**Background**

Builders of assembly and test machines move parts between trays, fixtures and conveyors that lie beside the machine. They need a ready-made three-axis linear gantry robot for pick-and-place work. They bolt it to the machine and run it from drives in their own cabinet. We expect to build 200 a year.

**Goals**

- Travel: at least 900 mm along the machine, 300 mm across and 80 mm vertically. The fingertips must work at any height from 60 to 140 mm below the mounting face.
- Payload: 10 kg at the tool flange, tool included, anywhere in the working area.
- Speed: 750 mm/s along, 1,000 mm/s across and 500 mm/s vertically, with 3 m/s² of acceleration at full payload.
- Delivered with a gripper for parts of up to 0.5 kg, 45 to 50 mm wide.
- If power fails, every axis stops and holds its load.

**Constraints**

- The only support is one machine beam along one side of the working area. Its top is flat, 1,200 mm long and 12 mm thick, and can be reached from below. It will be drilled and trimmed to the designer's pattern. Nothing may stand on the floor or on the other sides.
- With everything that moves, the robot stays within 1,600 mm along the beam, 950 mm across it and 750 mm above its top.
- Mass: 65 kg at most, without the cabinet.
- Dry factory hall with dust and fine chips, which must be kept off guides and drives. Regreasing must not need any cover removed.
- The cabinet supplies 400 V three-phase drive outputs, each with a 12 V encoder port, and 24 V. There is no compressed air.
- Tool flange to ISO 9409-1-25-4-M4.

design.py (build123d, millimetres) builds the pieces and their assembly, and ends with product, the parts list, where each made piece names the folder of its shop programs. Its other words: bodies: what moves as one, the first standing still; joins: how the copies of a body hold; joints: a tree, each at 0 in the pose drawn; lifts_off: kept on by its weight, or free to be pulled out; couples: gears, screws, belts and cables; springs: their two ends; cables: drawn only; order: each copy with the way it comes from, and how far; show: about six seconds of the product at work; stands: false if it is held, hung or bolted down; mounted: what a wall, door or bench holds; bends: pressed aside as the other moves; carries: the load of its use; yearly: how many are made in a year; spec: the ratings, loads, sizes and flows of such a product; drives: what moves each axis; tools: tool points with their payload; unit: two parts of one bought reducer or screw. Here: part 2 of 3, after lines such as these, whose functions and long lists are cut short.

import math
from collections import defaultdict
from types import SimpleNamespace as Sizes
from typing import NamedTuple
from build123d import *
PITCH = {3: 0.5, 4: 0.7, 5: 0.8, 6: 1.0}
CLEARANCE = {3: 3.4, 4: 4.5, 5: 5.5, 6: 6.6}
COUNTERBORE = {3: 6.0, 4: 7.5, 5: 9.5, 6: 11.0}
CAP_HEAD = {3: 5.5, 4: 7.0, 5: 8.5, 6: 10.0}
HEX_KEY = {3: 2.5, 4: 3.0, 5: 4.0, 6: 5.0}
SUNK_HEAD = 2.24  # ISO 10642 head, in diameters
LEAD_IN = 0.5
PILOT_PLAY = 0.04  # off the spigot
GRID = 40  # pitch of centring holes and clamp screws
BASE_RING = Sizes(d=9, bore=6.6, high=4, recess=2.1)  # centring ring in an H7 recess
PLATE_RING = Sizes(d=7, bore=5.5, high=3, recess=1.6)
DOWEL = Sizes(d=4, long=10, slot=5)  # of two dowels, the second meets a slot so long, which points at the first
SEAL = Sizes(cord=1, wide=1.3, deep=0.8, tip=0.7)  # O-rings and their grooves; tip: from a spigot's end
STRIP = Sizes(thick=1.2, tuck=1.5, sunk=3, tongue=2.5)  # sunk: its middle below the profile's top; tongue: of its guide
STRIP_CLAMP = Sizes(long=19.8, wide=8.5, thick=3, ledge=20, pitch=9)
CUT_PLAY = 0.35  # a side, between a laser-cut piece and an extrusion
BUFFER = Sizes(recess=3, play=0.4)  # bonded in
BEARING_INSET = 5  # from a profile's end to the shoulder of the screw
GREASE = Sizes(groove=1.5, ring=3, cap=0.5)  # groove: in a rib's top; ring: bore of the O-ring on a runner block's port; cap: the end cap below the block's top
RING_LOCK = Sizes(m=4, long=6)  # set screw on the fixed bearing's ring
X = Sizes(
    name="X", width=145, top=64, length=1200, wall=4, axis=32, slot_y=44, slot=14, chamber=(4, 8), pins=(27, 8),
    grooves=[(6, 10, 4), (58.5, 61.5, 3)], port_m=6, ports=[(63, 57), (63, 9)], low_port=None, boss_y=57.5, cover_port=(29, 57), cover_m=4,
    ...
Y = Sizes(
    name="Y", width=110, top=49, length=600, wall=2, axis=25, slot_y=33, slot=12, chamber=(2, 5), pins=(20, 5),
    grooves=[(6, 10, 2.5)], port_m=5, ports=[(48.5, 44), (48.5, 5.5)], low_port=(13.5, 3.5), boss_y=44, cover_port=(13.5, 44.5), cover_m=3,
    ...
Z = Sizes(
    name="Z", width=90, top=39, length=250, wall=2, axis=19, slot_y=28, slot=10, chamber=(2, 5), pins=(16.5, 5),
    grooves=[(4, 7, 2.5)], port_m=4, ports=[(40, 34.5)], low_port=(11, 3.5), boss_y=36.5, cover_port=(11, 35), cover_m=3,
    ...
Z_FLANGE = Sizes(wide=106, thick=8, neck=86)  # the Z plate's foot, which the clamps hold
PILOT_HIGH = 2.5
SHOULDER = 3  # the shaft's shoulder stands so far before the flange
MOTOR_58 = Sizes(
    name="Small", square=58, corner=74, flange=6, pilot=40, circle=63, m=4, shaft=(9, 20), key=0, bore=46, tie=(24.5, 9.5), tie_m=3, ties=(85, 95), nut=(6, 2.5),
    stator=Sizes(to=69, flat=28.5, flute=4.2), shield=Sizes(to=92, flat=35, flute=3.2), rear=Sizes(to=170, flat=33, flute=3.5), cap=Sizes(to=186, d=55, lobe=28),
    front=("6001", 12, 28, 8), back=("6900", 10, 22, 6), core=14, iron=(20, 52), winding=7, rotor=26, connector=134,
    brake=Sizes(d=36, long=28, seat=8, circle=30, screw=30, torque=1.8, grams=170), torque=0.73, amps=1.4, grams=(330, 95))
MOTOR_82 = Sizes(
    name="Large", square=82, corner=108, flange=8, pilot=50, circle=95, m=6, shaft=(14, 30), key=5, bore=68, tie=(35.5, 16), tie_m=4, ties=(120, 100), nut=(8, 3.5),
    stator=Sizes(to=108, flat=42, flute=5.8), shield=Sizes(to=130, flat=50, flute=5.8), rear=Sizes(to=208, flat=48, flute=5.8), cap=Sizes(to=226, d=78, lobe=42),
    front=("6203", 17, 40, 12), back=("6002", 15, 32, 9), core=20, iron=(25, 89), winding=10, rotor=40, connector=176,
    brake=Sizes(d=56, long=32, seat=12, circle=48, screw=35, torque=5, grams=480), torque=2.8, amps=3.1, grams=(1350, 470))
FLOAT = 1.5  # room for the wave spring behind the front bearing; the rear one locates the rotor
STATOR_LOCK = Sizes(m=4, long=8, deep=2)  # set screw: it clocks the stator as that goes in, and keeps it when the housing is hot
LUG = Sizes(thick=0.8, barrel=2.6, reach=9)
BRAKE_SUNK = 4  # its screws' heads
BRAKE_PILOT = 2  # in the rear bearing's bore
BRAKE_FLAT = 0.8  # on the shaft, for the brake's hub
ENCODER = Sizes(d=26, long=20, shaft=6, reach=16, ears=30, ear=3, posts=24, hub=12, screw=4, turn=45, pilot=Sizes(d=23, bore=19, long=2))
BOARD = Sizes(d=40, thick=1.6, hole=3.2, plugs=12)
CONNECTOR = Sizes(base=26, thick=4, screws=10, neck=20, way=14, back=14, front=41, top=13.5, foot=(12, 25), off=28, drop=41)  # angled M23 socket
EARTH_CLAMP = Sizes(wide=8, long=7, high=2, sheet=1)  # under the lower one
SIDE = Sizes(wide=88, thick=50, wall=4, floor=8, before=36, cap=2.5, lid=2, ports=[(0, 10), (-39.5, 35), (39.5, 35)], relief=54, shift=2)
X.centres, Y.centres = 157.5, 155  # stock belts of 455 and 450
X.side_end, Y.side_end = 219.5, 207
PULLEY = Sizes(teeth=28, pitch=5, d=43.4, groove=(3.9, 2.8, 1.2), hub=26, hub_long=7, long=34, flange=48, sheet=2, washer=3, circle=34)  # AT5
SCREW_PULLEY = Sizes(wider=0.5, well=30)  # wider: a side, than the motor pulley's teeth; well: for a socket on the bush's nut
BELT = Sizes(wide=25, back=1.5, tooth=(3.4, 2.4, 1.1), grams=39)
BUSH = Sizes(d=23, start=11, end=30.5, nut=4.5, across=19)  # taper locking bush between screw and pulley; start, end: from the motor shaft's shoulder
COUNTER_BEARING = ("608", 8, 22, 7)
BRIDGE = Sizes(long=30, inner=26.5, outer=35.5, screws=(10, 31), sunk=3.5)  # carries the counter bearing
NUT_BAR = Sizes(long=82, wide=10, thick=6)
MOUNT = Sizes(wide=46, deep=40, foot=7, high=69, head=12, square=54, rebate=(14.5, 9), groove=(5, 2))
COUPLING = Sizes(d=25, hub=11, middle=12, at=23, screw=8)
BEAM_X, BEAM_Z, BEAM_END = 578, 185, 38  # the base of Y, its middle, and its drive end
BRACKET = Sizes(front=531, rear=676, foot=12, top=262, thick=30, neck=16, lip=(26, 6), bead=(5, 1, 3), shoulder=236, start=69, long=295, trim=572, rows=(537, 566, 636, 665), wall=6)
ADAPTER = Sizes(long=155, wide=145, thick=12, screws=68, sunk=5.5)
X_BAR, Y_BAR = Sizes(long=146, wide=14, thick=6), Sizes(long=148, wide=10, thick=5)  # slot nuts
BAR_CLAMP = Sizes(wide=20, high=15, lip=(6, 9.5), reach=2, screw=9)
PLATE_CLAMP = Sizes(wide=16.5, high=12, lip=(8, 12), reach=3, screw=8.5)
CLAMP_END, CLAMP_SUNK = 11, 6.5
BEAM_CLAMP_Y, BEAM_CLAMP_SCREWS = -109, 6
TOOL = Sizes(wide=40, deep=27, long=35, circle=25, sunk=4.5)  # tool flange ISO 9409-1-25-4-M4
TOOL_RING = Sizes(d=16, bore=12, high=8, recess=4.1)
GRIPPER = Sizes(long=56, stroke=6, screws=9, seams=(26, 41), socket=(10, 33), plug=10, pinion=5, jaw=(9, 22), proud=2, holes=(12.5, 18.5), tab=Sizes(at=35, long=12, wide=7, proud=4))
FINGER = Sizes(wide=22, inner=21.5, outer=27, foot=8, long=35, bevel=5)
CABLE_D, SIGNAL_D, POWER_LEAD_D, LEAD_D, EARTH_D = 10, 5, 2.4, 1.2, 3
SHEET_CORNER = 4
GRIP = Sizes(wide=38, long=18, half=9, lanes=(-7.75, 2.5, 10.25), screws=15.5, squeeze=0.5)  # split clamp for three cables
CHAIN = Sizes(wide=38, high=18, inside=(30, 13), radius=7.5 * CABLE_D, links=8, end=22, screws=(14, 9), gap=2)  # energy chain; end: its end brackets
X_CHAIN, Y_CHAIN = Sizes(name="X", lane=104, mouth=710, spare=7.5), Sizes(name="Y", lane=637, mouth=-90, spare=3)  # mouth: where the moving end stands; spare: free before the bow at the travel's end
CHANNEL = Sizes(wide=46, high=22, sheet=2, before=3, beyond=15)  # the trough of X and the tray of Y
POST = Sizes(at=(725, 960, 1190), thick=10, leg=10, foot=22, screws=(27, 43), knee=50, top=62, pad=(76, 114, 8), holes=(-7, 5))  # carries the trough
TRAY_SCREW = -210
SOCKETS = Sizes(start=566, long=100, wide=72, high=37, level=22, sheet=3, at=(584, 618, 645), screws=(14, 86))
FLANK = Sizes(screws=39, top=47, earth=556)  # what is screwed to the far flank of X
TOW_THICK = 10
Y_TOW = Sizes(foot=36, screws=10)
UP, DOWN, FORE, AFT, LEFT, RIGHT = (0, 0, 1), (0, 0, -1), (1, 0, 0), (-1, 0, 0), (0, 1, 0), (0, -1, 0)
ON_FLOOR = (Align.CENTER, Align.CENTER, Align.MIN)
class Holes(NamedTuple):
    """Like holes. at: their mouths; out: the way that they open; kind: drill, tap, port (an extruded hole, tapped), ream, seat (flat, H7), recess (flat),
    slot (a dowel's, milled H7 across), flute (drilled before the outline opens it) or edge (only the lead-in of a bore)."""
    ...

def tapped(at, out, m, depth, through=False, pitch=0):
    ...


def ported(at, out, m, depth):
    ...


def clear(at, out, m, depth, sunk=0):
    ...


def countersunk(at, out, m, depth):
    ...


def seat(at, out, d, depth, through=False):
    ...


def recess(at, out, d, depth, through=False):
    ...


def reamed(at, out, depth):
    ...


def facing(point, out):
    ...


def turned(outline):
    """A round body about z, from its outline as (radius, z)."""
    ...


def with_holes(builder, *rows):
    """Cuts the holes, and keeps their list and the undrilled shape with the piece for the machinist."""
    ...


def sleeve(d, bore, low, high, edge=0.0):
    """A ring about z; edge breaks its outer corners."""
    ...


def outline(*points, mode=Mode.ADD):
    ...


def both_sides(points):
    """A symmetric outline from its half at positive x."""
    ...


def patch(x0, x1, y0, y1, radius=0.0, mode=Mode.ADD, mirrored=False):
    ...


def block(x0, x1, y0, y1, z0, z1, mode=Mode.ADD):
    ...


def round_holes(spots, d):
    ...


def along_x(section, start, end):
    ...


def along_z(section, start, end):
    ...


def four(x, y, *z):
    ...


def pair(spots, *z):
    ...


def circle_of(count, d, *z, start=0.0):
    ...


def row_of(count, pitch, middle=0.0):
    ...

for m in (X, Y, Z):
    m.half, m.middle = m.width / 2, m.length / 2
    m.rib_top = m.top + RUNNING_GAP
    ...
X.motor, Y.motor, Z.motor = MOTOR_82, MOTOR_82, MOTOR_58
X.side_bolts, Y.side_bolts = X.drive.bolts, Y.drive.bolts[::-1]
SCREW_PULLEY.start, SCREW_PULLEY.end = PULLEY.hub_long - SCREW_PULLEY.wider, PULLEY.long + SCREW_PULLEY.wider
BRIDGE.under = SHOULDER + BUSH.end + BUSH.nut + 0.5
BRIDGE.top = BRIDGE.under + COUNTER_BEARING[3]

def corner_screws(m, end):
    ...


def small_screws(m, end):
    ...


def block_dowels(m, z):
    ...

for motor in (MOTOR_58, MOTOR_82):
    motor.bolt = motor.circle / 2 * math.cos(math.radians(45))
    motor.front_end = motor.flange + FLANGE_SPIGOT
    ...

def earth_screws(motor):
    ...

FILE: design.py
def earth_lug(m):
    """Its barrel points along x."""
    with BuildPart() as part:
        with BuildSketch():
            Circle(m)
            patch(0, LUG.reach, -1, 1)
            round_holes([(0, 0)], m + 0.2)
        extrude(amount=LUG.thick)
        with Locations(facing((m + 1.5, 0, LUG.barrel / 2), FORE)):
            Cylinder(LUG.barrel / 2, LUG.reach - m - 1.5, align=ON_FLOOR)
    return part.part


def brake_body(motor):
    b = motor.brake
    with BuildPart() as part:
        add(sleeve(b.d, b.seat + 10, 0, b.long, 0.3))
        add(sleeve(motor.back[2] - PILOT_PLAY / 2, b.seat + 10, -BRAKE_PILOT, 1, 0.3))
        add(sleeve(b.circle - 5, 0, 3, 7), mode=Mode.SUBTRACT)  # between counter plate and armature
        with_holes(
            part,
            clear(circle_of(3, b.circle, b.long, start=30), UP, 3, b.long, BRAKE_SUNK),
            seat([(0, 0, b.long)], UP, ENCODER.pilot.d, ENCODER.pilot.long + 0.5)._replace(countersink=0),
            tapped(circle_of(2, ENCODER.ears, b.long), UP, 3, 6))
    return part.part


def brake_disc(motor):
    b = motor.brake
    with BuildPart() as part:
        with BuildSketch() as bore:
            Circle(b.seat / 2)
            patch(b.seat / 2 - BRAKE_FLAT, b.seat, -b.seat, b.seat, mode=Mode.SUBTRACT)
        add(sleeve(b.seat + 5, 0, 0, b.long))
        add(sleeve(b.circle - 6, 0, 3.1, 6.9))
        extrude(bore.sketch, b.long, mode=Mode.SUBTRACT)
    return part.part


HUB_SCREW = circle_of(1, 2, 0, start=ENCODER.turn)[0]
HUB_SCREW_SPOT = circle_of(1, ENCODER.hub, ENCODER.screw, start=ENCODER.turn)


def encoder_body():
    with BuildPart() as part:
        add(sleeve(ENCODER.d, 0, 0, ENCODER.long, 0.5))
        with BuildSketch():
            SlotCenterToCenter(ENCODER.ears, 6)
        extrude(amount=ENCODER.ear)
        add(sleeve(ENCODER.pilot.d - PILOT_PLAY / 2, ENCODER.pilot.bore, -ENCODER.pilot.long, 1, 0.3))
        with Locations(*circle_of(2, ENCODER.ears, 0, start=90)):
            Cylinder(3, ENCODER.posts, align=ON_FLOOR)
        add(sleeve(ENCODER.hub + 1, 0, 0, ENCODER.reach + 2), mode=Mode.SUBTRACT)
        add(sleeve(22, 0, 8, 11), mode=Mode.SUBTRACT)
        with_holes(part, clear([Vector(HUB_SCREW) * ENCODER.d / 2 + (0, 0, ENCODER.screw)], HUB_SCREW, 3, ENCODER.d / 2), clear(circle_of(2, ENCODER.ears, ENCODER.ear), UP, 3, ENCODER.ear), recess(circle_of(2, ENCODER.ears, ENCODER.long), UP, 6.5, ENCODER.long - ENCODER.ear),
                   tapped(circle_of(2, ENCODER.ears, ENCODER.posts, start=90), UP, 3, 6))
    return part.part


def code_disc():
    with BuildPart() as part:
        add(sleeve(ENCODER.hub, ENCODER.shaft, 0, ENCODER.reach - 1))
        add(sleeve(21, ENCODER.hub, 9, 10))
        with_holes(part, tapped(HUB_SCREW_SPOT, HUB_SCREW, 3, 4, True))
    return part.part


def connector_flange():
    c = CONNECTOR
    with BuildPart() as part:
        with BuildSketch():
            RectangleRounded(c.base, c.base, 3)
        extrude(amount=c.thick)
        Cylinder(c.neck / 2, c.back + 4, align=ON_FLOOR)
        with_holes(part, recess([(0, 0, 0)], DOWN, c.way, c.back + 4, True), clear(four(c.screws, c.screws, c.thick), UP, 3, c.thick))
    return part.part


def motor_connector():
    """The elbow swivels on its flange's neck, and its socket opens toward -y."""
    c, (half, low) = CONNECTOR, CONNECTOR.foot
    with BuildPart() as part:
        with BuildSketch(Plane.XY.offset(c.back)):
            Circle(c.top)
            outline(*both_sides([(half, -low), (c.top, 0)]))
        extrude(amount=c.front - c.back)
        fillet([edge for edge in part.faces().sort_by(Axis.Z)[-1].edges() if edge.center().Y > 1 - low], 4)
        Cylinder(c.neck / 2 + 1.5, c.back, align=ON_FLOOR)
        with Locations(facing((0, -low, c.off), RIGHT)):
            Cylinder(10.2, c.drop - low, align=ON_FLOOR)
        with_holes(part, recess([(0, 0, 0)], DOWN, c.base, c.thick + 4), recess([(0, 0, 0)], DOWN, c.neck, c.back + 4), recess([(0, -c.drop, c.off)], RIGHT, 16, 6))
    return part.part


# ---------------------------------------------------------------- Belt side drives
LID_Z = SIDE.thick - 2 * SIDE.lid
LID_HALF = SIDE.wide / 2 - SIDE.wall / 2


def side_section():
    half, inner = SIDE.wide / 2, SIDE.wide / 2 - SIDE.wall
    with BuildSketch() as section:
        RectangleRounded(SIDE.wide, SIDE.thick, 1, align=(Align.CENTER, Align.MIN))
        patch(-inner, inner, SIDE.floor, SIDE.thick, mode=Mode.SUBTRACT)
        patch(-LID_HALF, LID_HALF, LID_Z - 0.2, LID_Z + SIDE.lid + 0.2, mode=Mode.SUBTRACT)
        with Locations(*SIDE.ports):
            Circle(3.5)
        round_holes(SIDE.ports, 3 - PITCH[3])
    return section.sketch


def side_housing(m, *more):
    """The motor shifts in its slots to tension the belt."""
    motor, end = m.motor, m.side_end
    with BuildPart() as part:
        along_x(side_section(), -SIDE.before, end)
        with BuildSketch(Plane.XY.offset(SIDE.floor)):
            Circle(SIDE.relief / 2)
            with Locations((m.centres, 0)):
                SlotCenterToCenter(2 * SIDE.shift, SIDE.relief)
        extrude(amount=10, mode=Mode.SUBTRACT)
        with BuildSketch():
            with Locations((m.centres, 0)):
                SlotCenterToCenter(2 * SIDE.shift, motor.pilot + 0.2)
                with Locations(*four(motor.bolt, motor.bolt)):
                    SlotCenterToCenter(2 * SIDE.shift, CLEARANCE[motor.m])
        extrude(amount=SIDE.floor, mode=Mode.SUBTRACT)
        with_holes(
            part,
            seat([(0, 0, 0)], DOWN, m.drive.spigot, SIDE.floor, True),
            countersunk(four(*m.side_bolts, SIDE.floor), UP, m.drive.m, SIDE.floor),
            tapped(four(*BRIDGE.screws, 0), DOWN, 3, SIDE.floor, True),
            *[ported([(x, y, z) for y, z in SIDE.ports], out, 3, 6.5) for x, out in ((-SIDE.before, AFT), (end, FORE))],
            *more)
    return part.part


def make_x_belt_housing():
    return side_housing(X)


def make_y_belt_housing():
    """Its upper wall tows the energy chain of X."""
    spots = [(X_CHAIN.mouth + x - BEAM_X + Y.axis, -SIDE.wide / 2, X_CHAIN.lane + y - BEAM_END - Y.drive.face) for x, y in chain_fixings(0)]
    return side_housing(Y, tapped(spots, RIGHT, 3, 2 * SIDE.wall, True))


def side_lid(m):
    with BuildPart() as part:
        with BuildSketch():
            patch(CUT_PLAY - SIDE.before, m.side_end - CUT_PLAY, CUT_PLAY - LID_HALF, LID_HALF - CUT_PLAY, 1)
        extrude(amount=SIDE.lid)
    return part.part


def make_x_belt_lid():
    return side_lid(X)


def make_y_belt_lid():
    return side_lid(Y)


def make_belt_end_cap():
    with BuildPart() as part:
        with BuildSketch():
            RectangleRounded(SIDE.wide, SIDE.thick, 1, align=(Align.CENTER, Align.MIN))
        extrude(amount=SIDE.cap)
        with_holes(part, countersunk([(y, z, SIDE.cap) for y, z in SIDE.ports], UP, 3, SIDE.cap))
    return part.part


def tooth(size):
    """A belt's tooth or a pulley's groove, from the pulley's rim at x = 0 inward."""
    root, tip, deep = size
    return [(0.4, -root / 2), (0.4, root / 2), (0, root / 2), (-deep, tip / 2), (-deep, -tip / 2), (0, -root / 2)]


def pulley_section():
    with BuildSketch() as section:
        Circle(PULLEY.d / 2)
        with PolarLocations(PULLEY.d / 2, PULLEY.teeth):
            outline(*tooth(PULLEY.groove), mode=Mode.SUBTRACT)
    return section.sketch


def keyway_top(bore, size):
    return bore / 2 + size / 2 - 0.2


def make_pulley():
    bore, size = MOTOR_82.shaft[0], MOTOR_82.key
    with BuildPart() as part:
        along_z(pulley_section(), PULLEY.hub_long, PULLEY.long)
        add(turned([(0, 0), (PULLEY.hub / 2 - LEAD_IN, 0), (PULLEY.hub / 2, LEAD_IN), (PULLEY.hub / 2, PULLEY.hub_long), (0, PULLEY.hub_long)]))
        add(sleeve(bore, 0, 0, PULLEY.long), mode=Mode.SUBTRACT)
        block(0, keyway_top(bore, size), -size / 2, size / 2, 0, PULLEY.long, Mode.SUBTRACT)
        with_holes(part, tapped(circle_of(3, PULLEY.circle, PULLEY.hub_long, start=60), DOWN, 3, 6))
    return part.part


def make_screw_pulley():
    """It has no hub: a taper bush locks it on the screw without play. The two flanges of the motor's pulley guide the belt."""
    p = SCREW_PULLEY
    with BuildPart() as part:
        along_z(pulley_section(), p.start, p.end)
        add(sleeve(BUSH.d, 0, p.start, p.end), mode=Mode.SUBTRACT)
        add(sleeve(p.well, 0, BUSH.end, p.end), mode=Mode.SUBTRACT)
    return part.part


def locking_bush(m):
    """Its nut draws two slit cones into each other, which close on the journal and spread in the pulley. The cones are drawn as one"""
    with BuildPart() as part:
        with BuildSketch(Plane.XY.offset(BUSH.end)):
            RegularPolygon(BUSH.across / 2, 6, major_radius=False)
        extrude(amount=BUSH.nut)
        add(sleeve(BUSH.d, 0, BUSH.start, BUSH.end))
        add(sleeve(m.screw.journal, 0, 0, BRIDGE.top), mode=Mode.SUBTRACT)
        block(0, BUSH.d, -0.5, 0.5, 0, BUSH.end - 1, Mode.SUBTRACT)
    return part.part


def make_bearing_bridge():
    """It stands astride the belt and takes its pull. The bearing centres it while the belt is slack and its screws are tightened."""
    b = BRIDGE
    with BuildPart() as part:
        with BuildSketch(Plane.XY.offset(SIDE.floor)):
            RectangleRounded(b.long, 2 * b.outer, 2)
        extrude(amount=b.top - SIDE.floor)
        block(-b.long, b.long, -b.inner, b.inner, 0, b.under, Mode.SUBTRACT)
        with_holes(part, seat([(0, 0, b.under)], DOWN, COUNTER_BEARING[2], b.top - b.under, True), clear(four(*b.screws, b.top), UP, 3, b.top - SIDE.floor, b.sunk))
    return part.part


def make_inner_flange():
    with BuildPart() as part:
        with BuildSketch():
            Circle(PULLEY.flange / 2)
            round_holes([(0, 0)], PULLEY.hub + 0.4)
            round_holes(circle_of(3, PULLEY.circle, start=60), CLEARANCE[3])
        extrude(amount=PULLEY.sheet)
    return part.part


def make_outer_flange():
    """It also draws the motor's pulley against the shaft's shoulder."""
    with BuildPart() as part:
        with BuildSketch():
            Circle(PULLEY.flange / 2)
            round_holes([(0, 0)], CLEARANCE[4])
        extrude(amount=PULLEY.washer)
    return part.part


def motor_pulley_turn(m):
    return 360 / PULLEY.teeth * (m.centres / PULLEY.pitch % 1)


def belt(m):
    r, step = PULLEY.d / 2, 360 / PULLEY.teeth
    straight = [PULLEY.pitch * k for k in range(1, math.ceil(m.centres / PULLEY.pitch))]
    round_motor = [a for k in range(-PULLEY.teeth, PULLEY.teeth) if abs(a := k * step + motor_pulley_turn(m)) < 90.1]
    with BuildPart() as part:
        with BuildSketch():
            with Locations((m.centres / 2, 0)):
                SlotCenterToCenter(m.centres, PULLEY.d + 2 * BELT.back)
                SlotCenterToCenter(m.centres, PULLEY.d, mode=Mode.SUBTRACT)
            with Locations(*[Pos(x, 0) * Rot(Z=a) * Pos(r, 0) for x, a in [*[(x, a) for x in straight for a in (90, -90)], *[(0, 90 + k * step) for k in range(PULLEY.teeth // 2 + 1)], *[(m.centres, a) for a in round_motor]]]):
                outline(*tooth(BELT.tooth))
        extrude(amount=BELT.wide)
    return part.part


def nut_bar(bar, holes, m):
    with BuildPart() as part:
        Box(bar.long, bar.wide, bar.thick, align=ON_FLOOR)
        with_holes(part, tapped([(x, 0, bar.thick) for x in holes], UP, m, bar.thick, True))
    return part.part


def make_motor_nut_bar():
    return nut_bar(NUT_BAR, (-MOTOR_82.bolt, MOTOR_82.bolt), MOTOR_82.m)


# ---------------------------------------------------------------- Z motor mount and coupling
def make_motor_mount():
    motor, neck, (rx, ry) = MOTOR_58, MOUNT.high - MOUNT.head, MOUNT.rebate
    with BuildPart() as part:
        with BuildSketch():
            RectangleRounded(MOUNT.wide, MOUNT.deep, 2)
        extrude(amount=neck)
        for side in (-1, 1):
            with BuildSketch(Plane.YZ.offset(side * rx)):  # a rebate in each corner for the foot's screws
                patch(ry, MOUNT.deep, MOUNT.foot, neck, 2.1, mirrored=True)
            extrude(amount=side * MOUNT.wide, mode=Mode.SUBTRACT)
            with BuildSketch(Plane.YZ.offset(side * MOUNT.wide / 2)):
                patch(-MOUNT.groove[0] / 2, MOUNT.groove[0] / 2, MOUNT.foot, neck - 2, 2.1)
            extrude(amount=-side * MOUNT.groove[1], mode=Mode.SUBTRACT)
        with BuildSketch(Plane.XY.offset(neck)):
            RectangleRounded(MOUNT.square, MOUNT.square, 4)
        extrude(amount=MOUNT.head)
        with_holes(
            part,
            seat([(0, 0, 0)], DOWN, Z.drive.spigot, MOUNT.high - PILOT_HIGH - 1, True),
            seat([(0, 0, MOUNT.high)], UP, motor.pilot, PILOT_HIGH + 1),
            Holes("drill", four(*Z.drive.bolts, MOUNT.high), UP, COUNTERBORE[4], MOUNT.head, True),
            clear(four(*Z.drive.bolts, 0), DOWN, 4, MOUNT.foot),
            tapped(four(motor.bolt, motor.bolt, MOUNT.high), UP, motor.m, MOUNT.head, True),
            tapped([(-MOUNT.wide / 2, *MOUNT_CLIP_SPOT)], AFT, 3, 5.5))
    return part.part


def jaws(start, spread):
    """Two sectors of the coupling's middle."""
    return [[(0, 0), *[(COUPLING.d * math.cos(math.radians(a)), COUPLING.d * math.sin(math.radians(a))) for a in (mid - spread / 2, mid + spread / 2)]] for mid in (start, start + 180)]


def coupling_hub(bore):
    c = COUPLING
    with BuildPart() as part:
        add(sleeve(c.d, bore, 0, c.hub))
        with BuildSketch(Plane.XY.offset(c.hub)):
            for sector in jaws(90, 45):
                outline(*sector)
            Circle(c.d / 2, mode=Mode.INTERSECT)
            round_holes([(0, 0)], 13)
        extrude(amount=c.middle - 1)
        block(0, c.d, -0.5, 0.5, 0, c.hub, Mode.SUBTRACT)
        with_holes(part, clear([(c.screw, c.d / 2, c.hub / 2)], LEFT, 3, c.d / 2, c.d / 2 - 3), tapped([(c.screw, -0.5, c.hub / 2)], LEFT, 3, c.d / 2, True))
    return part.part


def coupling_spider():
    c = COUPLING
    with BuildPart() as part:
        with BuildSketch():
            for sector in (*jaws(45, 45), *jaws(135, 45)):
                outline(*sector)
            Circle(c.d / 2, mode=Mode.INTERSECT)
            Circle(6.5)
        extrude(amount=c.middle)
    return part.part


# ---------------------------------------------------------------- Bracket, adapter, clamps
FOOT_TOP = X.plate_top + BRACKET.foot
BRACKET_BACK = BEAM_X + BRACKET.thick
BEAM_Y = BEAM_END - Y.middle
BRACKET_SCREWS = [(x, y, FOOT_TOP) for x in BRACKET.rows for slot in X.plate.slots for y in (-slot, slot)]
BEAM_CLAMP_Z = Y.half + BAR_CLAMP.screw
BEAM_CLAMP_HOLES = row_of(BEAM_CLAMP_SCREWS, GRID, BEAM_CLAMP_Y)
Z_CLAMP_Y = Z_FLANGE.wide / 2 + PLATE_CLAMP.screw
ADAPTER_SCREWS = [spot for slot in Y.plate.slots for spot in four(ADAPTER.screws, slot)]
POST_SCREWS = [(x, X.half, z) for x in POST.at for z in POST.screws]
SOCKET_SCREWS = [(SOCKETS.start + x, X.half, FLANK.screws) for x in SOCKETS.screws]
FRAME_EARTH, BEAM_EARTH = (FLANK.earth, X.half, FLANK.screws), (650, 34, FOOT_TOP)
CLIP_SPOT, MOUNT_CLIP_SPOT = (6, 24), (6, 25)  # on the flanks of the Z drive block and of the motor mount


def bracket_section():
    """Seen along y. Below the neck it is a box, which carries the twist of the overhang"""
    b, back = BRACKET, BRACKET_BACK
    tip, (wide, above, below) = BEAM_X + b.lip[0], b.bead
    with BuildSketch() as section:
        outline((b.front, X.plate_top), (b.rear, X.plate_top), (b.rear, FOOT_TOP), (back, FOOT_TOP), (back, b.shoulder), (BEAM_X + b.neck, b.shoulder), (BEAM_X + b.neck, b.top - b.lip[1]),
                (tip, b.top - b.lip[1]), (tip, b.top), (BEAM_X, b.top), (BEAM_X, FOOT_TOP), (b.front, FOOT_TOP))
        fillet([v for v in section.vertices() if v.Y == FOOT_TOP and v.X in (BEAM_X, back)], 4)
        fillet([v for v in section.vertices() if v.Y >= b.shoulder or (v.Y == FOOT_TOP and v.X in (b.front, b.rear))], 1.5)
        patch(tip - wide, tip, b.top - b.lip[1] - below, b.top + above, 1)  # the lip's hooked end
        patch(BEAM_X + 2 * b.wall + 1, back - b.wall, FOOT_TOP + 4, BEAM_Z - BEAM_CLAMP_Z + 10, 3, Mode.SUBTRACT)
        for low, high in ((BEAM_Z - BEAM_CLAMP_Z + 10 + b.wall, BEAM_Z - b.wall / 2), (BEAM_Z + b.wall / 2, b.shoulder - b.wall)):
            patch(BEAM_X + b.wall + 1, back - b.wall, low, high, 3, Mode.SUBTRACT)
    return section.sketch


def make_bracket():
    b = BRACKET
    with BuildPart() as part:
        extrude(Plane.XZ.offset(-b.start) * bracket_section(), b.long, dir=RIGHT)
        with BuildSketch(Plane.XY.offset(X.plate_top)):  # beyond the carriage the foot gives way to Z
            patch(b.front - 20, b.trim, b.start - b.long - 20, -b.start, 8)
        extrude(amount=b.foot, mode=Mode.SUBTRACT)
        with_holes(
            part,
            clear([(x, y, X.plate_top) for x, y, _ in BRACKET_SCREWS], DOWN, 6, b.foot),
            seat([(X.middle + side * X.plate.rings, 0, X.plate_top) for side in (-1, 1)], DOWN, PLATE_RING.d, PLATE_RING.recess),
            tapped([(*BEAM_EARTH[:2], X.plate_top)], DOWN, 4, b.foot, True),
            tapped([(Y_CHAIN.lane + y, Y_CHAIN.mouth - x, X.plate_top) for x, y in (*chain_fixings(Y_CHAIN.fixed), *Y_CHAIN.screws)], DOWN, 3, b.foot, True),
            tapped([(BEAM_X, y, BEAM_Z + BEAM_CLAMP_Z) for y in BEAM_CLAMP_HOLES], AFT, 6, b.neck, True),
            tapped([(BEAM_X, y, BEAM_Z - BEAM_CLAMP_Z) for y in BEAM_CLAMP_HOLES], AFT, 6, 2 * b.wall + 1, True),
            seat([(BEAM_X, BEAM_Y + x, BEAM_Z) for x in Y.centring], AFT, BASE_RING.d, BASE_RING.recess))
    return part.part


def make_adapter():
    a = ADAPTER
    with BuildPart() as part:
        with BuildSketch() as section:
            Rectangle(a.long, a.wide)
            chamfer(section.vertices(), 1.5)
        extrude(amount=a.thick)
        with_holes(
            part,
            clear([(x, y, a.thick) for x, y in ADAPTER_SCREWS], UP, 5, a.thick, a.sunk),
            tapped([(x, y, a.thick) for x in (-Z_CLAMP_Y, Z_CLAMP_Y) for y in row_of(4, GRID)], UP, 6, a.thick, True),
            seat([(0, y, a.thick) for y in (-Z.plate.rings, Z.plate.rings)], UP, PLATE_RING.d, PLATE_RING.recess),
            seat(pair([(Y.plate.rings, 0)], 0), DOWN, PLATE_RING.d, PLATE_RING.recess),
            tapped(pair([(Y_TOW.screws, -a.wide / 2)], a.thick / 2), RIGHT, 5, 12))
    return part.part

def make_x_slot_bar():
    return nut_bar(X_BAR, [x - X.middle for x in BRACKET.rows], 6)


def make_y_slot_bar():
    return nut_bar(Y_BAR, (-ADAPTER.screws, ADAPTER.screws), 5)


def clamp_section(c):
    """From the face that it grips. It stands on its heel, so that the screws draw the lip down."""
    top = [(0.3, c.high), (0.3, c.lip[1])] if c.lip[1] < c.high else []
    with BuildSketch() as section:
        outline((0.3, 0.4), (c.wide - 3, 0.4), (c.wide - 3, 0), (c.wide, 0), (c.wide, c.high - 1), (c.wide - 1, c.high), *top, (-c.reach, c.lip[1]), (-c.reach, c.lip[0]), (0.3, c.lip[0]))
    return section.sketch


def clamp_long(screws):
    return GRID * (screws - 1) + 2 * CLAMP_END


def clamp(c, screws):
    with BuildPart() as part:
        along_x(clamp_section(c), -clamp_long(screws) / 2, clamp_long(screws) / 2)
        with_holes(part, clear([(x, c.screw, c.high) for x in row_of(screws, GRID)], UP, 6, c.high, CLAMP_SUNK))
    return part.part


def make_base_clamp():
    return clamp(BAR_CLAMP, 2)


def make_beam_clamp():
    return clamp(BAR_CLAMP, BEAM_CLAMP_SCREWS)


def make_plate_clamp():
    return clamp(PLATE_CLAMP, 2)


# ---------------------------------------------------------------- Gripper, with z away from the tool face and x the way that it opens
def gripper_screws(z):
    return [(0, side * GRIPPER.screws, z) for side in (-1, 1)]


def make_tool_adapter():
    t = TOOL
    with BuildPart() as part:
        with BuildSketch():
            RectangleRounded(t.wide, t.deep, 1)
        extrude(amount=t.long)
        with_holes(
            part,
            clear(circle_of(4, t.circle, t.long, start=45), UP, 4, t.long, t.sunk),
            tapped(gripper_screws(t.long), UP, 3, 9),
            seat([(0, 0, t.long)], UP, PLATE_RING.d, PLATE_RING.recess),
            seat([(0, 0, 0)], DOWN, TOOL_RING.d, TOOL_RING.recess),
            *[reamed([(t.circle / 2, 0, z)], out, DOWEL.long / 2 + extra) for z, out, extra in ((0, DOWN, 1), (t.long, UP, 0))])
    return part.part


def jaw_section(play):
    end = GRIPPER.long
    return both_sides([(5 + play, end - 9 - play), (5 + play, end - 4 + play), (3.5 + play, end - 4 + play), (3.5 + play, end + GRIPPER.proud)])


def gripper_body():
    g, t = GRIPPER, TOOL
    with BuildPart() as part:
        with BuildSketch():
            RectangleRounded(t.wide, t.deep, 1)
        extrude(amount=g.long)
        with BuildSketch(*[Plane.XY.offset(z) for z in g.seams]):
            Rectangle(t.wide + 2, t.deep + 2)
            RectangleRounded(t.wide - 0.8, t.deep - 0.8, 1, mode=Mode.SUBTRACT)
        extrude(amount=0.5, mode=Mode.SUBTRACT)
        with BuildSketch(Plane.YZ):
            outline(*jaw_section(0.04))
        extrude(amount=t.wide, both=True, mode=Mode.SUBTRACT)
        for x in row_of(3, 9):  # sensor slots
            block(x - 1.25, x + 1.25, -t.deep / 2, 0.7 - t.deep / 2, g.long - 12, g.long, Mode.SUBTRACT)
        with BuildSketch(Plane.YZ.offset(t.wide / 2 - 1)):  # cover of the force switch
            with Locations((g.tab.wide / 2 + 2 - t.deep / 2, g.tab.at)):
                SlotOverall(g.tab.long, g.tab.wide, rotation=90)
        extrude(amount=g.tab.proud + 1)
        with Locations(facing((g.socket[0], t.deep / 2, g.socket[1]), LEFT)):  # M8 socket
            Cylinder(5.5, g.plug, align=ON_FLOOR)
        with_holes(
            part,
            clear(gripper_screws(g.long), UP, 3, g.long, 4),
            reamed([(t.circle / 2, 0, 0)], DOWN, DOWEL.long / 2 + 1),
            seat([(0, 0, 0)], DOWN, PLATE_RING.d, PLATE_RING.recess),
            recess([(0, 0, g.long - 9)], UP, 3.06, 6.1),
            *[recess(pair([(16, side * t.deep / 2)], g.long - 14), (0, side, 0), 4.5, 3) for side in (-1, 1)])
    return part.part


def gripper_jaw():
    g = GRIPPER
    with BuildPart() as part:
        with BuildSketch(Plane.YZ.offset(g.jaw[0])):
            outline(*jaw_section(0))
        extrude(amount=g.jaw[1] - g.jaw[0])
        block(-2, g.jaw[0], g.pinion / 2 + 0.3, 5, g.long - 9, g.long - 4)  # its rack
        block(g.jaw[0], g.jaw[0] + g.stroke, -5, -g.pinion / 2, g.long - 9, g.long - 3.5, Mode.SUBTRACT)  # room for the other jaw's rack
        with_holes(part, tapped([(x, 0, g.long + g.proud) for x in g.holes], UP, 3, 7))
    return part.part


def gripper_pinion():
    with BuildPart() as part:
        add(sleeve(GRIPPER.pinion, 0, GRIPPER.long - 9, GRIPPER.long - 4))
        add(sleeve(3, 0, GRIPPER.long - 15, GRIPPER.long - 9))
    return part.part


def make_finger():
    f = FINGER
    with BuildPart() as part:
        with BuildSketch(Plane.XZ) as section:
            outline((GRIPPER.jaw[0], 0), (f.outer - f.bevel, 0), (f.outer, f.bevel), (f.outer, f.long - f.bevel), (f.inner + 1, f.long), (f.inner, f.long), (f.inner, f.foot), (GRIPPER.jaw[0], f.foot))
        extrude(amount=f.wide / 2, both=True)
        with_holes(part, clear([(x, 0, 0) for x in GRIPPER.holes], DOWN, 3, f.foot))
    return part.part


# ---------------------------------------------------------------- Cable ways
def bent_sheet(points, thick, plane, start, end):
    """Sheet on a line of straights, given along its middle; the inside radius is one thickness."""
    with BuildPart() as part:
        with BuildSketch(plane.offset(start)):
            with BuildLine():
                FilletPolyline(*points, radius=1.5 * thick)
                offset(amount=thick / 2, side=Side.BOTH, kind=Kind.INTERSECTION, closed=True)
            make_face()
            for tip, before in ((points[0], points[1]), (points[-1], points[-2])):
                with Locations(Location(tip, math.degrees(math.atan2(tip[1] - before[1], tip[0] - before[0])))):
                    Rectangle(thick, 2 * thick, align=(Align.MIN, Align.CENTER), mode=Mode.SUBTRACT)
        extrude(amount=end - start)
        fillet([edge for edge in part.edges().filter_by(GeomType.LINE) if abs(edge.length - thick) < 0.01], SHEET_CORNER)
    return part.part


SOCKET_LINE = [(X.half + y, z) for y, z in ((SOCKETS.sheet / 2, FLANK.top), (SOCKETS.sheet / 2, SOCKETS.sheet / 2), (SOCKETS.wide - SOCKETS.sheet / 2, SOCKETS.sheet / 2), (SOCKETS.wide - SOCKETS.sheet / 2, SOCKETS.high))]
SOCKET_SPOTS = [(x, X.half + SOCKETS.wide, SOCKETS.level) for x in SOCKETS.at]
SOCKET_THREADS, LANE_CABLES = (20, 20, 12), (CABLE_D, CABLE_D, SIGNAL_D)  # Y, Z, gripper
SOCKET_SLOTS = [(spot, d + 1) for spot, d in zip(SOCKET_SPOTS, LANE_CABLES)]
ADAPTER_X = BEAM_X - Y.plate_top - ADAPTER.thick / 2

# A chain is measured from the middle of its lower run under the moving end, with x toward its bow, which rolls at half the carriage's speed
CHAIN.to_grip = CHAIN.end + CHAIN.gap + GRIP.long / 2
CHAIN.tail = CHAIN.to_grip + GRIP.long / 2
CHANNEL.under = -CHAIN.high / 2 - CHANNEL.sheet
CHANNEL_LINE = [(side * (CHANNEL.wide - CHANNEL.sheet) / 2, CHANNEL.under + z) for side, z in ((-1, CHANNEL.high), (-1, CHANNEL.sheet / 2), (1, CHANNEL.sheet / 2), (1, CHANNEL.high))]
X_CHAIN.level, X_CHAIN.rise = BEAM_Z + SIDE.wide / 2 + CHAIN.high / 2 - 2 * CHAIN.radius, 2 * CHAIN.radius
Y_CHAIN.level = FOOT_TOP - CHANNEL.under
Y_CHAIN.rise = BEAM_Z + ADAPTER.wide / 2 + TOW_THICK - CHAIN.high / 2 - Y_CHAIN.level
X_CHAIN.screws = [(x - X_CHAIN.mouth, y) for x in POST.at for y in POST.holes]
Y_CHAIN.screws = [(Y_CHAIN.mouth - TRAY_SCREW, 0)]
X_CHAIN.nose, Y_CHAIN.nose = BEAM_X - Y.axis + Y.side_end + SIDE.cap - X_CHAIN.mouth, 0  # the Y belt housing reaches so far past the moving end, into the loop
for chain, (away, toward) in ((X_CHAIN, (-X.travel[0], X.travel[1])), (Y_CHAIN, (Y.travel[1], -Y.travel[0]))):
    chain.fixed, chain.bow = (toward - away) / 2, toward / 2 + chain.nose + chain.spare
    chain.span = (chain.fixed - CHAIN.tail - CHANNEL.before, chain.bow + toward / 2 + CHANNEL.beyond)
    chain.long = 2 * chain.bow - chain.fixed + math.pi * CHAIN.radius


def chain_fixings(pivot):
    """The screws of a chain's end bracket, and of the cable clamp behind it."""
    return [(pivot - x, side * y) for x, y in (CHAIN.screws, (CHAIN.to_grip, GRIP.screws)) for side in (-1, 1)]


def chain_bow():
    """The links that are in the bow; the two straight runs change their length, and are drawn with the cables"""
    r, (wide, high), step = CHAIN.radius, CHAIN.inside, 180 / CHAIN.links
    with BuildPart() as part:
        with BuildSketch() as section:
            with Locations((0, -r)):
                Rectangle(CHAIN.wide, CHAIN.high)
                Rectangle(wide, high, mode=Mode.SUBTRACT)
        revolve(section.sketch, Axis.X, 180)
        for k in range(1, CHAIN.links):  # between the cross bars, and between the links' cheeks
            with Locations(Rot(X=k * step) * Pos(0, -r, 0)):
                Box(wide, 2 * CHAIN.high, 12, mode=Mode.SUBTRACT)
                with Locations((0, -CHAIN.high / 2, 0)):
                    Box(2 * CHAIN.wide, 12, 2, mode=Mode.SUBTRACT)
    return part.part


def chain_end():
    """Its pivot lies on x = 0, and its floor toward -z."""
    wide, high = CHAIN.inside
    with BuildPart() as part:
        with BuildSketch(Plane.YZ):
            Rectangle(CHAIN.wide, CHAIN.high)
            patch(-wide / 2, wide / 2, -high / 2, CHAIN.high, mode=Mode.SUBTRACT)
        extrude(amount=-CHAIN.end)
        with_holes(part, clear([(x, y, -high / 2) for x, y in chain_fixings(0)[:2]], UP, 3, (CHAIN.high - high) / 2))
    return part.part


def cable_channel(chain, fixings):
    """It bears and guides the whole of the chain's lower run."""
    floor = -CHAIN.high / 2
    with BuildPart() as part:
        add(bent_sheet(CHANNEL_LINE, CHANNEL.sheet, Plane.YZ, *chain.span))
        with_holes(part, fixings([(x, y, floor) for x, y in chain_fixings(chain.fixed)], UP, 3, CHANNEL.sheet)._replace(through=True),
                   countersunk([(x, y, floor) for x, y in chain.screws], UP, 3, CHANNEL.sheet))
    return part.part


def make_cable_trough():
    return cable_channel(X_CHAIN, tapped)


def make_cable_tray():
    return cable_channel(Y_CHAIN, clear)


def make_trough_post():
    """Seen along X. It lifts the trough over the X motor, and keeps clear of the carriage plate."""
    p, top, leg = POST, X_CHAIN.level + CHANNEL.under, X.half + POST.leg
    with BuildPart() as part:
        with BuildSketch() as section:
            outline((X.half, p.foot), (leg, p.foot), (leg, p.knee), (p.pad[1], top - p.pad[2]), (p.pad[1], top), (p.pad[0], top), (p.pad[0], p.top + p.pad[0] - X.half), (X.half, p.top))
            fillet(section.vertices(), 1.5)
        extrude(amount=p.thick)
        with_holes(part, clear([(leg, z, p.thick / 2) for z in p.screws], FORE, 4, p.leg), tapped([(X_CHAIN.lane + y, top, p.thick / 2) for y in p.holes], LEFT, 3, 7))
    return part.part


def make_socket_bracket():
    """With its nut undone, each socket pulls out and its cable lifts through the slot."""
    thick = SOCKETS.sheet
    with BuildPart() as part:
        add(bent_sheet(SOCKET_LINE, thick, Plane.YZ, SOCKETS.start, SOCKETS.start + SOCKETS.long))
        for (x, y, z), wide in SOCKET_SLOTS:
            block(x - wide / 2, x + wide / 2, y - thick, y, z, SOCKETS.high, Mode.SUBTRACT)
        with_holes(
            part,
            clear([(x, y + thick, z) for x, y, z in SOCKET_SCREWS], LEFT, 4, thick),
            *[Holes("drill", [spot], LEFT, d + 0.5, thick, True) for spot, d in zip(SOCKET_SPOTS, SOCKET_THREADS)])
    return part.part


def make_y_tow_riser():
    with BuildPart() as part:
        with BuildSketch():
            RectangleRounded(ADAPTER.thick, Y_TOW.foot, 2)
        extrude(amount=TOW_THICK)
        with_holes(part, clear([(0, side * Y_TOW.screws, TOW_THICK) for side in (-1, 1)], UP, 5, TOW_THICK))
    return part.part


def make_y_tow_arm():
    """It reaches aslant over Y and the bracket, and leaves the grease nipple free."""
    x, near, foot, pad = Y_CHAIN.lane - ADAPTER_X, Y_CHAIN.mouth - BEAM_Y, Y_TOW.foot / 2, GRIP.wide / 2 + 1
    far = near + CHAIN.tail + 1
    with BuildPart() as part:
        with BuildSketch() as section:
            outline((-8, -foot), (8, -foot), (x - pad, near), (x + pad, near), (x + pad, far), (x - pad - 6, far), (-8, foot))
            fillet(section.vertices(), 4)
        extrude(amount=TOW_THICK)
        with_holes(part, clear([(0, side * Y_TOW.screws, TOW_THICK) for side in (-1, 1)], UP, 5, TOW_THICK),
                   tapped([(x + across, near - along, 0) for along, across in chain_fixings(0)], DOWN, 3, TOW_THICK, True))
    return part.part


def make_cable_clamp():
    """One half. The cables run along z, with their middles on y = 0; when the halves meet, the grooves squeeze their sheaths."""
    with BuildPart() as part:
        with BuildSketch():
            patch(-GRIP.wide / 2, GRIP.wide / 2, -GRIP.half, 0)
            for x, d in zip(GRIP.lanes, LANE_CABLES):
                round_holes([(x, 0)], d - GRIP.squeeze)
        extrude(amount=GRIP.long)
        with_holes(part, clear(pair([(GRIP.screws, -GRIP.half)], GRIP.long / 2), RIGHT, 3, GRIP.half))
    return part.part


def clip_eye(d):
    return d / 2 + 5.5, d / 2 + 1.1


def cable_clip(d):
    """Its eye lies along y, beside the screw."""
    x, r = clip_eye(d)
    with BuildPart() as part:
        with BuildSketch(Plane.XZ):
            patch(-4, x, 0, 1.5)
            with Locations((x, r)):
                Circle(r)
            round_holes([(x, r)], d + 0.2)
        extrude(amount=4, both=True)
        with_holes(part, clear([(0, 0, 1.5)], UP, 3, 1.5))
    return part.part


def panel_socket(d):
    with BuildPart() as part:
        add(turned([(d / 4 + 0.3, -10), (d / 2, -10), (d / 2, 0), (d / 2 + 2.5, 0), (d / 2 + 2.5, 3), (d / 2 + 1, 3), (d / 2 + 1, 18), (d / 2 - 1, 18), (d / 2 - 1, 6), (0, 6), (0, -2), (d / 4 + 0.3, -2)]))
    return part.part


def socket_nut(d):
    with BuildPart() as part:
        with BuildSketch():
            RegularPolygon(d / 2 + 1.5, 6, major_radius=False)
            round_holes([(0, 0)], d)
        extrude(amount=3)
    return part.part


# ---------------------------------------------------------------- Fasteners
SCREW_KINDS = {"Cap screw": "ISO4762", "Countersunk screw": "ISO10642", "Button screw": "ISO7380", "Set screw": "ISO4026", "Tie rod": "ROD"}


def fastener(name):
    kind, _, size = name.rpartition(" M")
    d, long = map(int, size.split("x"))
    r, shank = d / 2, [(0, -long), (0.39 * d, -long), (d / 2, 0.11 * d - long)]
    head, key_size = {
        "Cap screw": ([(r, 0), (CAP_HEAD[d] / 2, 0), (CAP_HEAD[d] / 2, 0.9 * d), (0.45 * CAP_HEAD[d], d), (0, d)], HEX_KEY[d]),
        "Countersunk screw": ([(r, r - SUNK_HEAD * r), (SUNK_HEAD * r, 0), (0, 0)], 0.6 * d + 0.1),
        "Button screw": ([(r, 0), (0.95 * d, 0), (0.95 * d, 0.08 * d), (0.86 * d, 0.22 * d), (0.4 * d, 0.55 * d), (0, 0.55 * d)], 0.6 * d + 0.1),
        "Set screw": ([(r, 0), (0, 0)], r),
        "Tie rod": ([(r, 0), (0, 0)], 0)}[kind]
    with BuildPart() as part:
        add(turned([*shank, *head]))
        if key_size:
            with BuildSketch(Plane.XY.offset(head[-1][1])):
                RegularPolygon(key_size / 2, 6, major_radius=False)
            extrude(amount=-0.45 * d, mode=Mode.SUBTRACT)
    return part.part


def tie_nut(motor):
    d, high = motor.nut
    with BuildPart() as part:
        add(sleeve(d, motor.tie_m, 0, high, 0.2))
        block(-d, d, -0.6, 0.6, high - 1, high, Mode.SUBTRACT)
    return part.part


def dowel():
    with BuildPart() as part:
        add(sleeve(DOWEL.d, 0, 0, DOWEL.long, 0.4))
    return part.part


# ---------------------------------------------------------------- Where the modules lie
Z_BASE = BEAM_X - Y.plate_top - ADAPTER.thick - Z.plate_top
TOOL_REACH = TOOL.long + GRIPPER.long + GRIPPER.proud + FINGER.long
BENCH = Z.middle + Z.idle.face + TOOL_REACH - BEAM_Z
X.at = Pos(0, 0, BENCH)
Y.at = X.at * Plane(origin=(BEAM_X, BEAM_END - Y.length, BEAM_Z), x_dir=LEFT, z_dir=AFT).location
Z.at = X.at * Plane(origin=(Z_BASE, BEAM_Y, BEAM_Z - Z.middle), x_dir=UP, z_dir=FORE).location
(X.body, X.car), (Y.body, Y.car), (Z.body, Z.car) = ("frame", "beam"), ("beam", "saddle"), ("ram", "saddle")
for m in (X, Y, Z):
    m.spindle = f"{m.name} screw"
    m.rotor = m.spindle if m is Z else f"{m.name} rotor"
    m.car_at = m.at * Pos(m.middle, 0, 0)
    m.screw_at = m.at * Plane(origin=(0, 0, m.axis), x_dir=LEFT, z_dir=FORE).location
    m.drive_at, m.idle_at = m.screw_at * Pos(0, 0, m.length), m.screw_at * Rot(Y=180)
    m.outlet_at = m.drive_at * Pos(0, 0, m.drive.face)
X.side_at, Y.side_at = X.outlet_at, Y.outlet_at * Rot(Z=-90)
X.motor_at, Y.motor_at = (m.side_at * Pos(m.centres, 0, 0) * Rot(Y=180) for m in (X, Y))
Z.motor_at = Z.outlet_at * Pos(0, 0, MOUNT.high) * Rot(Z=90)
for m, swivel in ((X, 180), (Y, -90), (Z, 0)):
    m.connector_at = m.motor_at * Plane(origin=(-m.motor.square / 2, 0, m.motor.connector), x_dir=RIGHT, z_dir=AFT).location * Rot(Z=swivel)
    m.lugs_at = [m.motor_at * Plane(origin=spot, x_dir=AFT, z_dir=DOWN).location for spot in m.motor.earths]
    m.earth_clamp_at = m.motor_at * Plane(origin=earth_screws(m.motor)[1], x_dir=RIGHT, z_dir=AFT).location
ADAPTER_AT = Y.car_at * Pos(0, 0, Y.plate_top)
TOOL_AT = Z.idle_at * Pos(0, 0, Z.idle.face)
GRIPPER_AT = TOOL_AT * Pos(0, 0, TOOL.long)
TOW_AT = X.at * Pos(ADAPTER_X, BEAM_Y, BEAM_Z + ADAPTER.wide / 2)
X_CHAIN.at = X.at * Pos(X_CHAIN.mouth, X_CHAIN.lane, X_CHAIN.level)
Y_CHAIN.at = X.at * Pos(Y_CHAIN.lane, Y_CHAIN.mouth, Y_CHAIN.level) * Rot(Z=-90)
for chain, m, side, hung in ((X_CHAIN, X, 1, 0), (Y_CHAIN, Y, -1, 180)):  # side: of the clamps' lanes; hung: the moving end hangs under its arm
    chain.body, chain.car, chain.rolling, chain.travel, chain.side = m.body, m.car, f"{m.name} chain bow", m.travel, side
    chain.fixed_at, chain.moving_at = chain.at * Pos(chain.fixed, 0, 0), chain.at * Pos(0, 0, chain.rise) * Rot(X=hung)
    chain.fixed_grip = chain.fixed_at * Pos(-CHAIN.to_grip, 0, 0) * Rot(Z=90 - 90 * side)
    chain.moving_grip = chain.moving_at * Pos(-CHAIN.to_grip, 0, 0)
FRAME_LUG_AT, BEAM_LUG_AT = X.at * Plane(origin=FRAME_EARTH, x_dir=DOWN, z_dir=LEFT).location, X.at * Pos(*BEAM_EARTH)
CLIP_AT = Z.drive_at * Plane(origin=(-Z.half, *CLIP_SPOT), x_dir=LEFT, z_dir=AFT).location
MOUNT_CLIP_AT = Z.outlet_at * Plane(origin=(-MOUNT.wide / 2, *MOUNT_CLIP_SPOT), x_dir=UP, z_dir=AFT).location

# ---------------------------------------------------------------- Order of assembly
# Every screw on a shaft, pulley, carriage or end block goes in with threadlocker, and the plates go on the ribs with flange sealant; the joins list none of it
PLACES, BODIES, JOINS, BENDS, SPRINGS = defaultdict(list), defaultdict(list), [], [], []
NAMED = {}


def point(at, spot=(0, 0, 0)):
    return [round(v, 3) for v in (at * Pos(*spot)).position]


def heading(at, way):
    return [round(v, 6) for v in (at * Pos(*way)).position - at.position]


class Stage:
    """What is built aside as one. A piece comes from "way", in its own axes."""

    def __init__(self, name):
        self.name, self.steps = name, []

    def step(self, copies, way, travel):
        self.steps.append({"put": copies, **({"from": way, "travel": travel} if travel else {"in_place": "threaded"} if self.steps else {})})

    def hook(self, body, piece, at, *moves):
        """A piece that comes in round a corner; its moves run from its place outward."""
        self.steps.append({"put": [self.copy(body, piece, at)], "path": [heading(at, move) for move in moves]})

    def copy(self, body, piece, at):
        PLACES[piece].append(at)
        BODIES[body].append(name := f"{piece}-{len(PLACES[piece])}")
        return name

    def put(self, body, piece, places, way=UP, travel=0):
        by_way = defaultdict(list)
        for at in places if isinstance(places, list) else [places]:
            by_way[tuple(heading(at, way))].append(self.copy(body, piece, at))
        for direction, copies in by_way.items():
            self.step(copies, list(direction), travel)
        return [name for copies in by_way.values() for name in copies]

    def unit(self, parts, at, way, travel):
        """The parts of a bought unit go in together: (body, piece) or (body, piece, place)."""
        copies = [self.copy(body, piece, place[0] if place else at) for body, piece, *place in parts]
        self.step(copies, heading(at, way), travel)
        return copies

    def screws(self, body, kind, m, long, at, spots, out=UP, travel=0):
        return self.put(body, f"{kind} screw M{m}x{long}", [at * facing(spot, out) for spot in spots], UP, travel or long + 25)

    def take(self, other, at, way, travel):
        self.steps.append({"group": other.name, "steps": other.steps})
        self.step([f"@{other.name}"], heading(at, way), travel)


def join(copies, others, how):
    JOINS.extend([a, b, how] for a in copies for b in others)


def bearing(stage, size, inner_body, outer_body, at, way, travel):
    return stage.unit([(inner_body, f"Bearing {size[0]} inner"), (outer_body, f"Bearing {size[0]} outer")], at, way, travel)


def dowels_onto(s, body, places, into):
    """m6 in H7, and shut in by the next piece; drawn at their nominal size"""
    join(s.put(body, "Dowel", places, UP, 15), into, "press")


def carriage_stage(m):
    n, at, s = m.name, m.car_at, Stage(f"{m.name} carriage")
    body = s.put(m.car, f"{n} carriage", at)
    s.put(m.car, f"O-ring {GREASE.ring}", [at * Pos(*spot) for spot in four(m.port_x, m.rail_y, m.block_top - SEAL.deep / 2)], DOWN, 10)
    s.put(m.car, f"{n} runner block", [at * Rot(Z=turn) * Pos(-m.block.at, y, m.seat) for turn in (0, 180) for y in (-m.rail_y, m.rail_y)], DOWN, 40)
    s.screws(m.car, "Button", m.block.m, m.block.screw, at, [(x, y, m.deck - m.block.sunk) for x, y in m.block_holes])
    join(s.put(m.car, "Funnel nipple", [at * facing((x, side * m.ledge_y, m.grease_z), (0, side, 0)) for x in m.nipples for side in (-1, 1)], UP, 10), body, "press")
    dowels_onto(s, m.car, [at * Pos(x, y, m.rib_top - DOWEL.long + 3) for x, y in m.rib_dowels], body)
    nut_at = m.screw_at * Pos(0, 0, m.middle + m.nut_start)
    s.unit([(m.spindle, f"{n} ball screw"), (m.car, f"{n} ball nut", nut_at)], m.screw_at, DOWN, m.middle + m.carriage + 20)
    s.screws(m.car, "Set", m.nut.key_m, m.nut.key, at, [(m.key_x, 0, m.axis + m.belly)])
    s.put(m.car, f"{n} threaded ring", nut_at * Rot(Y=180), UP, m.middle)  # glued in its thread, which the joins don't list
    if m is Y:
        s.put(m.car, "Y stop tube", m.screw_at * Pos(0, 0, m.middle + m.carriage / 2), UP, m.middle + 50)
    return s


def floating_bearing_onto(s, m):
    at = m.idle_at * Pos(0, 0, BEARING_INSET)
    bearing(s, m.floating, m.spindle, m.body, at, UP, m.idle.face)
    join(s.put(m.spindle, f"{m.name} circlip", at * Pos(0, 0, m.floating[3]), UP, m.idle.face), [f"{m.name} ball screw-1"], "snap")


def end_block_onto(stage, m, end, name, at):
    s = Stage(f"{m.name} {name} block")
    body = s.put(m.body, f"{m.name} {name} block", at)
    join(s.put(m.body, f"{m.name} buffer", at * Pos(0, 0, BUFFER.recess - m.buffer.long), DOWN, 10), body, "glue")
    dowels_onto(stage, m.body, [at * Pos(*spot) for spot in block_dowels(m, -DOWEL.long / 2)], [f"{m.name} profile-1"])
    stage.take(s, at, UP, 100)
    stage.screws(m.body, "Cap", m.port_m, end.screw, at, corner_screws(m, end))
    stage.screws(m.body, "Cap", m.cover_m, end.cover_screw, at, small_screws(m, end))


def module_stage(m):
    n, at, s = m.name, m.at, Stage(f"{m.name} module")
    s.put(m.body, f"{n} profile", at)
    s.put(m.body, f"{n} rail", [at * Pos(0, y, m.seat) for y in (-m.rail_y, m.rail_y)], AFT, m.length + 10)
    # The first rail is screwed down against its edge. The second lies loose on the few screws under the carriage, and is screwed down as that is run along it
    rail_screws = [(x, y, m.seat + m.rail.high - m.rail.sunk) for y in (-m.rail_y, m.rail_y) for x in m.rail_holes]
    later = [(x, y, z) for x, y, z in rail_screws if y > 0 and abs(x - m.middle) > m.carriage / 2 + m.rail.m + 2]
    s.screws(m.body, "Cap", m.rail.m, m.rail.screw, at, [spot for spot in rail_screws if spot not in later], travel=m.top)
    s.take(carriage_stage(m), at, AFT, m.length + 150)
    s.screws(m.body, "Cap", m.rail.m, m.rail.screw, at, later, travel=m.top)
    s.put(m.body, f"{n} cover", at, UP, 20)
    for end_at in (m.idle_at, m.drive_at):
        s.put(m.body, f"{n} strip guide", [end_at * Plane(origin=(y + m.guide_wide / 2, m.turn_z - m.axis, 0), x_dir=UP, z_dir=AFT).location for y in (-m.slot_y, m.slot_y)], FORE, 20)
    strips = s.put(m.body, f"{n} strip", [m.car_at * Pos(0, y, 0) for y in (-m.slot_y, m.slot_y)])
    strip_top = m.strip_z + STRIP.thick / 2
    s.put(m.car, "Strip clamp", [m.car_at * Pos(x, y, strip_top) for x, y in m.clamps], UP, 15)
    for band, side in zip(strips, (-1, 1)):
        fixing = s.screws(m.car, "Countersunk", 3, 8, m.car_at, [(x, y, strip_top + STRIP_CLAMP.thick) for x, y in m.clamp_holes if side * y > 0])
        BENDS.extend([band, other] for other in (f"{n} carriage-1", *fixing))
    end_block_onto(s, m, m.drive, "drive", m.drive_at)
    for k in range(2):
        bearing(s, m.fixed, m.spindle, m.body, m.drive_at * Pos(0, 0, BEARING_INSET + k * m.fixed[3]), UP, 80)
    s.put(m.spindle, f"{n} locknut", m.drive_at * Pos(0, 0, m.fixed_end), UP, 70)
    s.put(m.body, f"{n} threaded ring", m.drive_at * Pos(0, 0, m.fixed_end), UP, 70)
    s.screws(m.body, "Set", RING_LOCK.m, RING_LOCK.long, m.drive_at, [(0, m.lock_side * (m.ring.m / 2 + RING_LOCK.long), m.lock_z)], (0, m.lock_side, 0))
    if not m.idle.cap:
        floating_bearing_onto(s, m)
    end_block_onto(s, m, m.idle, "idle", m.idle_at)
    if m.idle.cap:
        floating_bearing_onto(s, m)
        s.put(m.body, f"{n} bearing cap", m.idle_at * Pos(0, 0, m.idle.face), UP, 20)
    plate_at = m.car_at * Pos(0, 0, m.rib_top)
    table = s.put(m.car, f"{n} plate", plate_at, UP, 20)
    s.screws(m.car, "Cap", m.rib_m, m.rib_screw, plate_at, [(x, y, m.plate.seat) for x, y in m.rib_holes])
    s.put(m.car, "Centring ring 7", [plate_at * Pos(*spot) for spot in pair([(m.plate.rings, 0)], m.plate.thick)], UP, 10)
    if m.plate.slots:
        s.put(m.car, "Cone nipple", [plate_at * facing((side * m.plate.long / 2, 0, m.plate.nipple), (side, 0, 0)) for side in (-1, 1)], UP, 15)
        join(s.put(m.car, f"{n} sealing plug", [plate_at * facing((m.port_x, side * m.half, m.plate.cross), (0, side, 0)) for side in (-1, 1)], UP, 15), table, "press")
        bar_z = m.plate.thick - m.plate.neck[1] - (X_BAR if m is X else Y_BAR).thick
        s.put(m.car, f"{n} slot bar", [plate_at * Pos(0, side * y, bar_z) for y in m.plate.slots for side in (-1, 1)], AFT, m.plate.long)
    return s


def rods_onto(s, body, motor, long, at, spots, nut_seat):
    s.put(body, f"Tie rod M{motor.tie_m}x{long}", [at * Pos(x, y, nut_seat + motor.nut[1] + 1) for x, y in spots], UP, long + 20)


def nuts_onto(s, body, motor, at, spots, nut_seat):
    s.put(body, f"{motor.name} tie nut", [at * Pos(x, y, nut_seat) for x, y in spots], UP, 25)


def lug_onto(s, body, m, long, at):
    s.put(body, f"Earth lug {m}", at, UP, 10)
    s.screws(body, "Button", m, long, at, [(0, 0, LUG.thick)])


def seals_onto(s, m, where, *ways):
    for (d, z), way in zip(m.motor.seals[where], ways):
        s.put(m.body, f"O-ring {d - 2 * SEAL.cord}", m.motor_at * Pos(0, 0, z), way, 10)


def motor_stage(m):
    """The magnets are glued against the shaft's collar, aside. The tie rods then guide the stator over them."""
    motor, at, fixed, turning = m.motor, m.motor_at, m.body, m.rotor
    n, s, rotor_at = motor.name, Stage(f"{m.name} motor"), at * Rot(Z=0 if m is Z else -motor_pulley_turn(m))
    s.put(fixed, f"{n} flange shield", at)
    seals_onto(s, m, "flange", UP)
    spring, = s.put(fixed, f"{n} wave spring", at * Pos(0, 0, motor.front_floor), UP, 20)
    SPRINGS.append({"copy": spring, "from": [fixed, point(at, (0, 0, motor.front_floor))], "to": [fixed, point(at, (0, 0, motor.front_floor + FLOAT))]})
    front = bearing(s, motor.front, turning, fixed, at * Pos(0, 0, motor.front_end - motor.front[3]), UP, 20)
    spindle = Stage(f"{m.name} motor shaft")
    shaft = spindle.put(turning, f"{n} motor shaft", rotor_at)
    magnets = spindle.put(turning, f"{n} magnet rotor", at, UP, motor.rear.to)
    s.take(spindle, at, UP, 60)
    rods_onto(s, fixed, motor, motor.ties[0], at, motor.front_ties, motor.front_tie_seat)
    core = Stage(f"{m.name} stator")
    housing = core.put(fixed, f"{n} stator housing", at)
    core.screws(fixed, "Set", STATOR_LOCK.m, STATOR_LOCK.long, at, [(motor.bore / 2 - STATOR_LOCK.deep + STATOR_LOCK.long, 0, motor.lock_z)], FORE)
    NAMED[m.name] = core.put(fixed, f"{n} stator", at, UP, motor.stator.to) + magnets
    s.take(core, at, UP, motor.cap.to)
    shield = Stage(f"{m.name} bearing shield")
    shield.put(fixed, f"{n} bearing shield", at)
    seals_onto(shield, m, "shield", DOWN, UP)
    for lug_at in m.lugs_at:
        lug_onto(shield, fixed, 3, 6, lug_at)
    s.take(shield, at, UP, 100)
    back = bearing(s, motor.back, turning, fixed, at * Pos(0, 0, motor.back_floor), UP, 100)
    nuts_onto(s, fixed, motor, at, motor.front_ties, motor.front_tie_seat)
    brake_at, encoder_at = at * Pos(0, 0, motor.brake_start), at * Pos(0, 0, motor.brake_end)
    s.unit([(fixed, f"{n} brake"), (turning, f"{n} brake disc", rotor_at * Pos(0, 0, motor.brake_start))], brake_at, UP, 70)
    s.screws(fixed, "Cap", 3, motor.brake.screw, brake_at, circle_of(3, motor.brake.circle, motor.brake.long - BRAKE_SUNK, start=30))
    s.unit([(fixed, "Encoder"), (turning, "Code disc")], encoder_at, UP, 30)
    s.screws(turning, "Set", 3, 3, encoder_at, HUB_SCREW_SPOT, HUB_SCREW)
    s.screws(fixed, "Cap", 3, 8, encoder_at, circle_of(2, ENCODER.ears, ENCODER.ear))
    s.put(fixed, "Encoder board", encoder_at * Pos(0, 0, ENCODER.posts), UP, 10)
    s.screws(fixed, "Button", 3, 6, encoder_at, circle_of(2, ENCODER.ears, ENCODER.posts + BOARD.thick, start=90))
    # The leads are drawn out through the rear housing's hole as that is lowered. Their crimped contacts pass the flange and snap into the elbow's insert outside; nothing is screwed round
    s.put(fixed, f"{n} rear housing", at, UP, 90)
    s.put(fixed, "Connector flange", m.connector_at, UP, 15)
    s.screws(fixed, "Button", 3, 8, m.connector_at, four(CONNECTOR.screws, CONNECTOR.screws, CONNECTOR.thick))
    s.put(fixed, "Motor connector", m.connector_at, UP, 15)
    cap = Stage(f"{m.name} encoder cap")
    cap.put(fixed, f"{n} encoder cap", at)
    seals_onto(cap, m, "cap", DOWN)
    s.take(cap, at, UP, 15)
    rods_onto(s, fixed, motor, motor.ties[1], at, motor.rear_ties, motor.rear_tie_seat)
    nuts_onto(s, fixed, motor, at, motor.rear_ties, motor.rear_tie_seat)
    s.screws(fixed, "Cap", 3, 6, at, earth_screws(motor)[:1], AFT)
    s.put(fixed, "Earth clamp", m.earth_clamp_at, UP, 10)
    s.screws(fixed, "Cap", 3, 6, m.earth_clamp_at, [(0, 0, EARTH_CLAMP.high)])
    join([front[0], back[0]], shaft, "press")
    join(magnets, shaft, "glue")
    join(NAMED[m.name][:1], housing, "press")
    if motor.key:
        s.put(turning, f"Key {motor.key}", rotor_at * Pos(motor.shaft[0] / 2 - motor.key / 2 - 0.5, 0, -SHOULDER - motor.shaft[1] / 2), FORE, 10)
    return s, shaft


def pulley_onto(stage, body, at):
    s, under = Stage(f"{body} pulley"), PULLEY.hub_long - PULLEY.sheet
    wheel = s.put(body, "Pulley", at)
    s.put(body, "Inner flange", at * Pos(0, 0, under), DOWN, 15)
    s.screws(body, "Button", 3, 6, at, circle_of(3, PULLEY.circle, under, start=60), DOWN)
    stage.take(s, at, UP, SIDE.thick)
    return wheel[0]
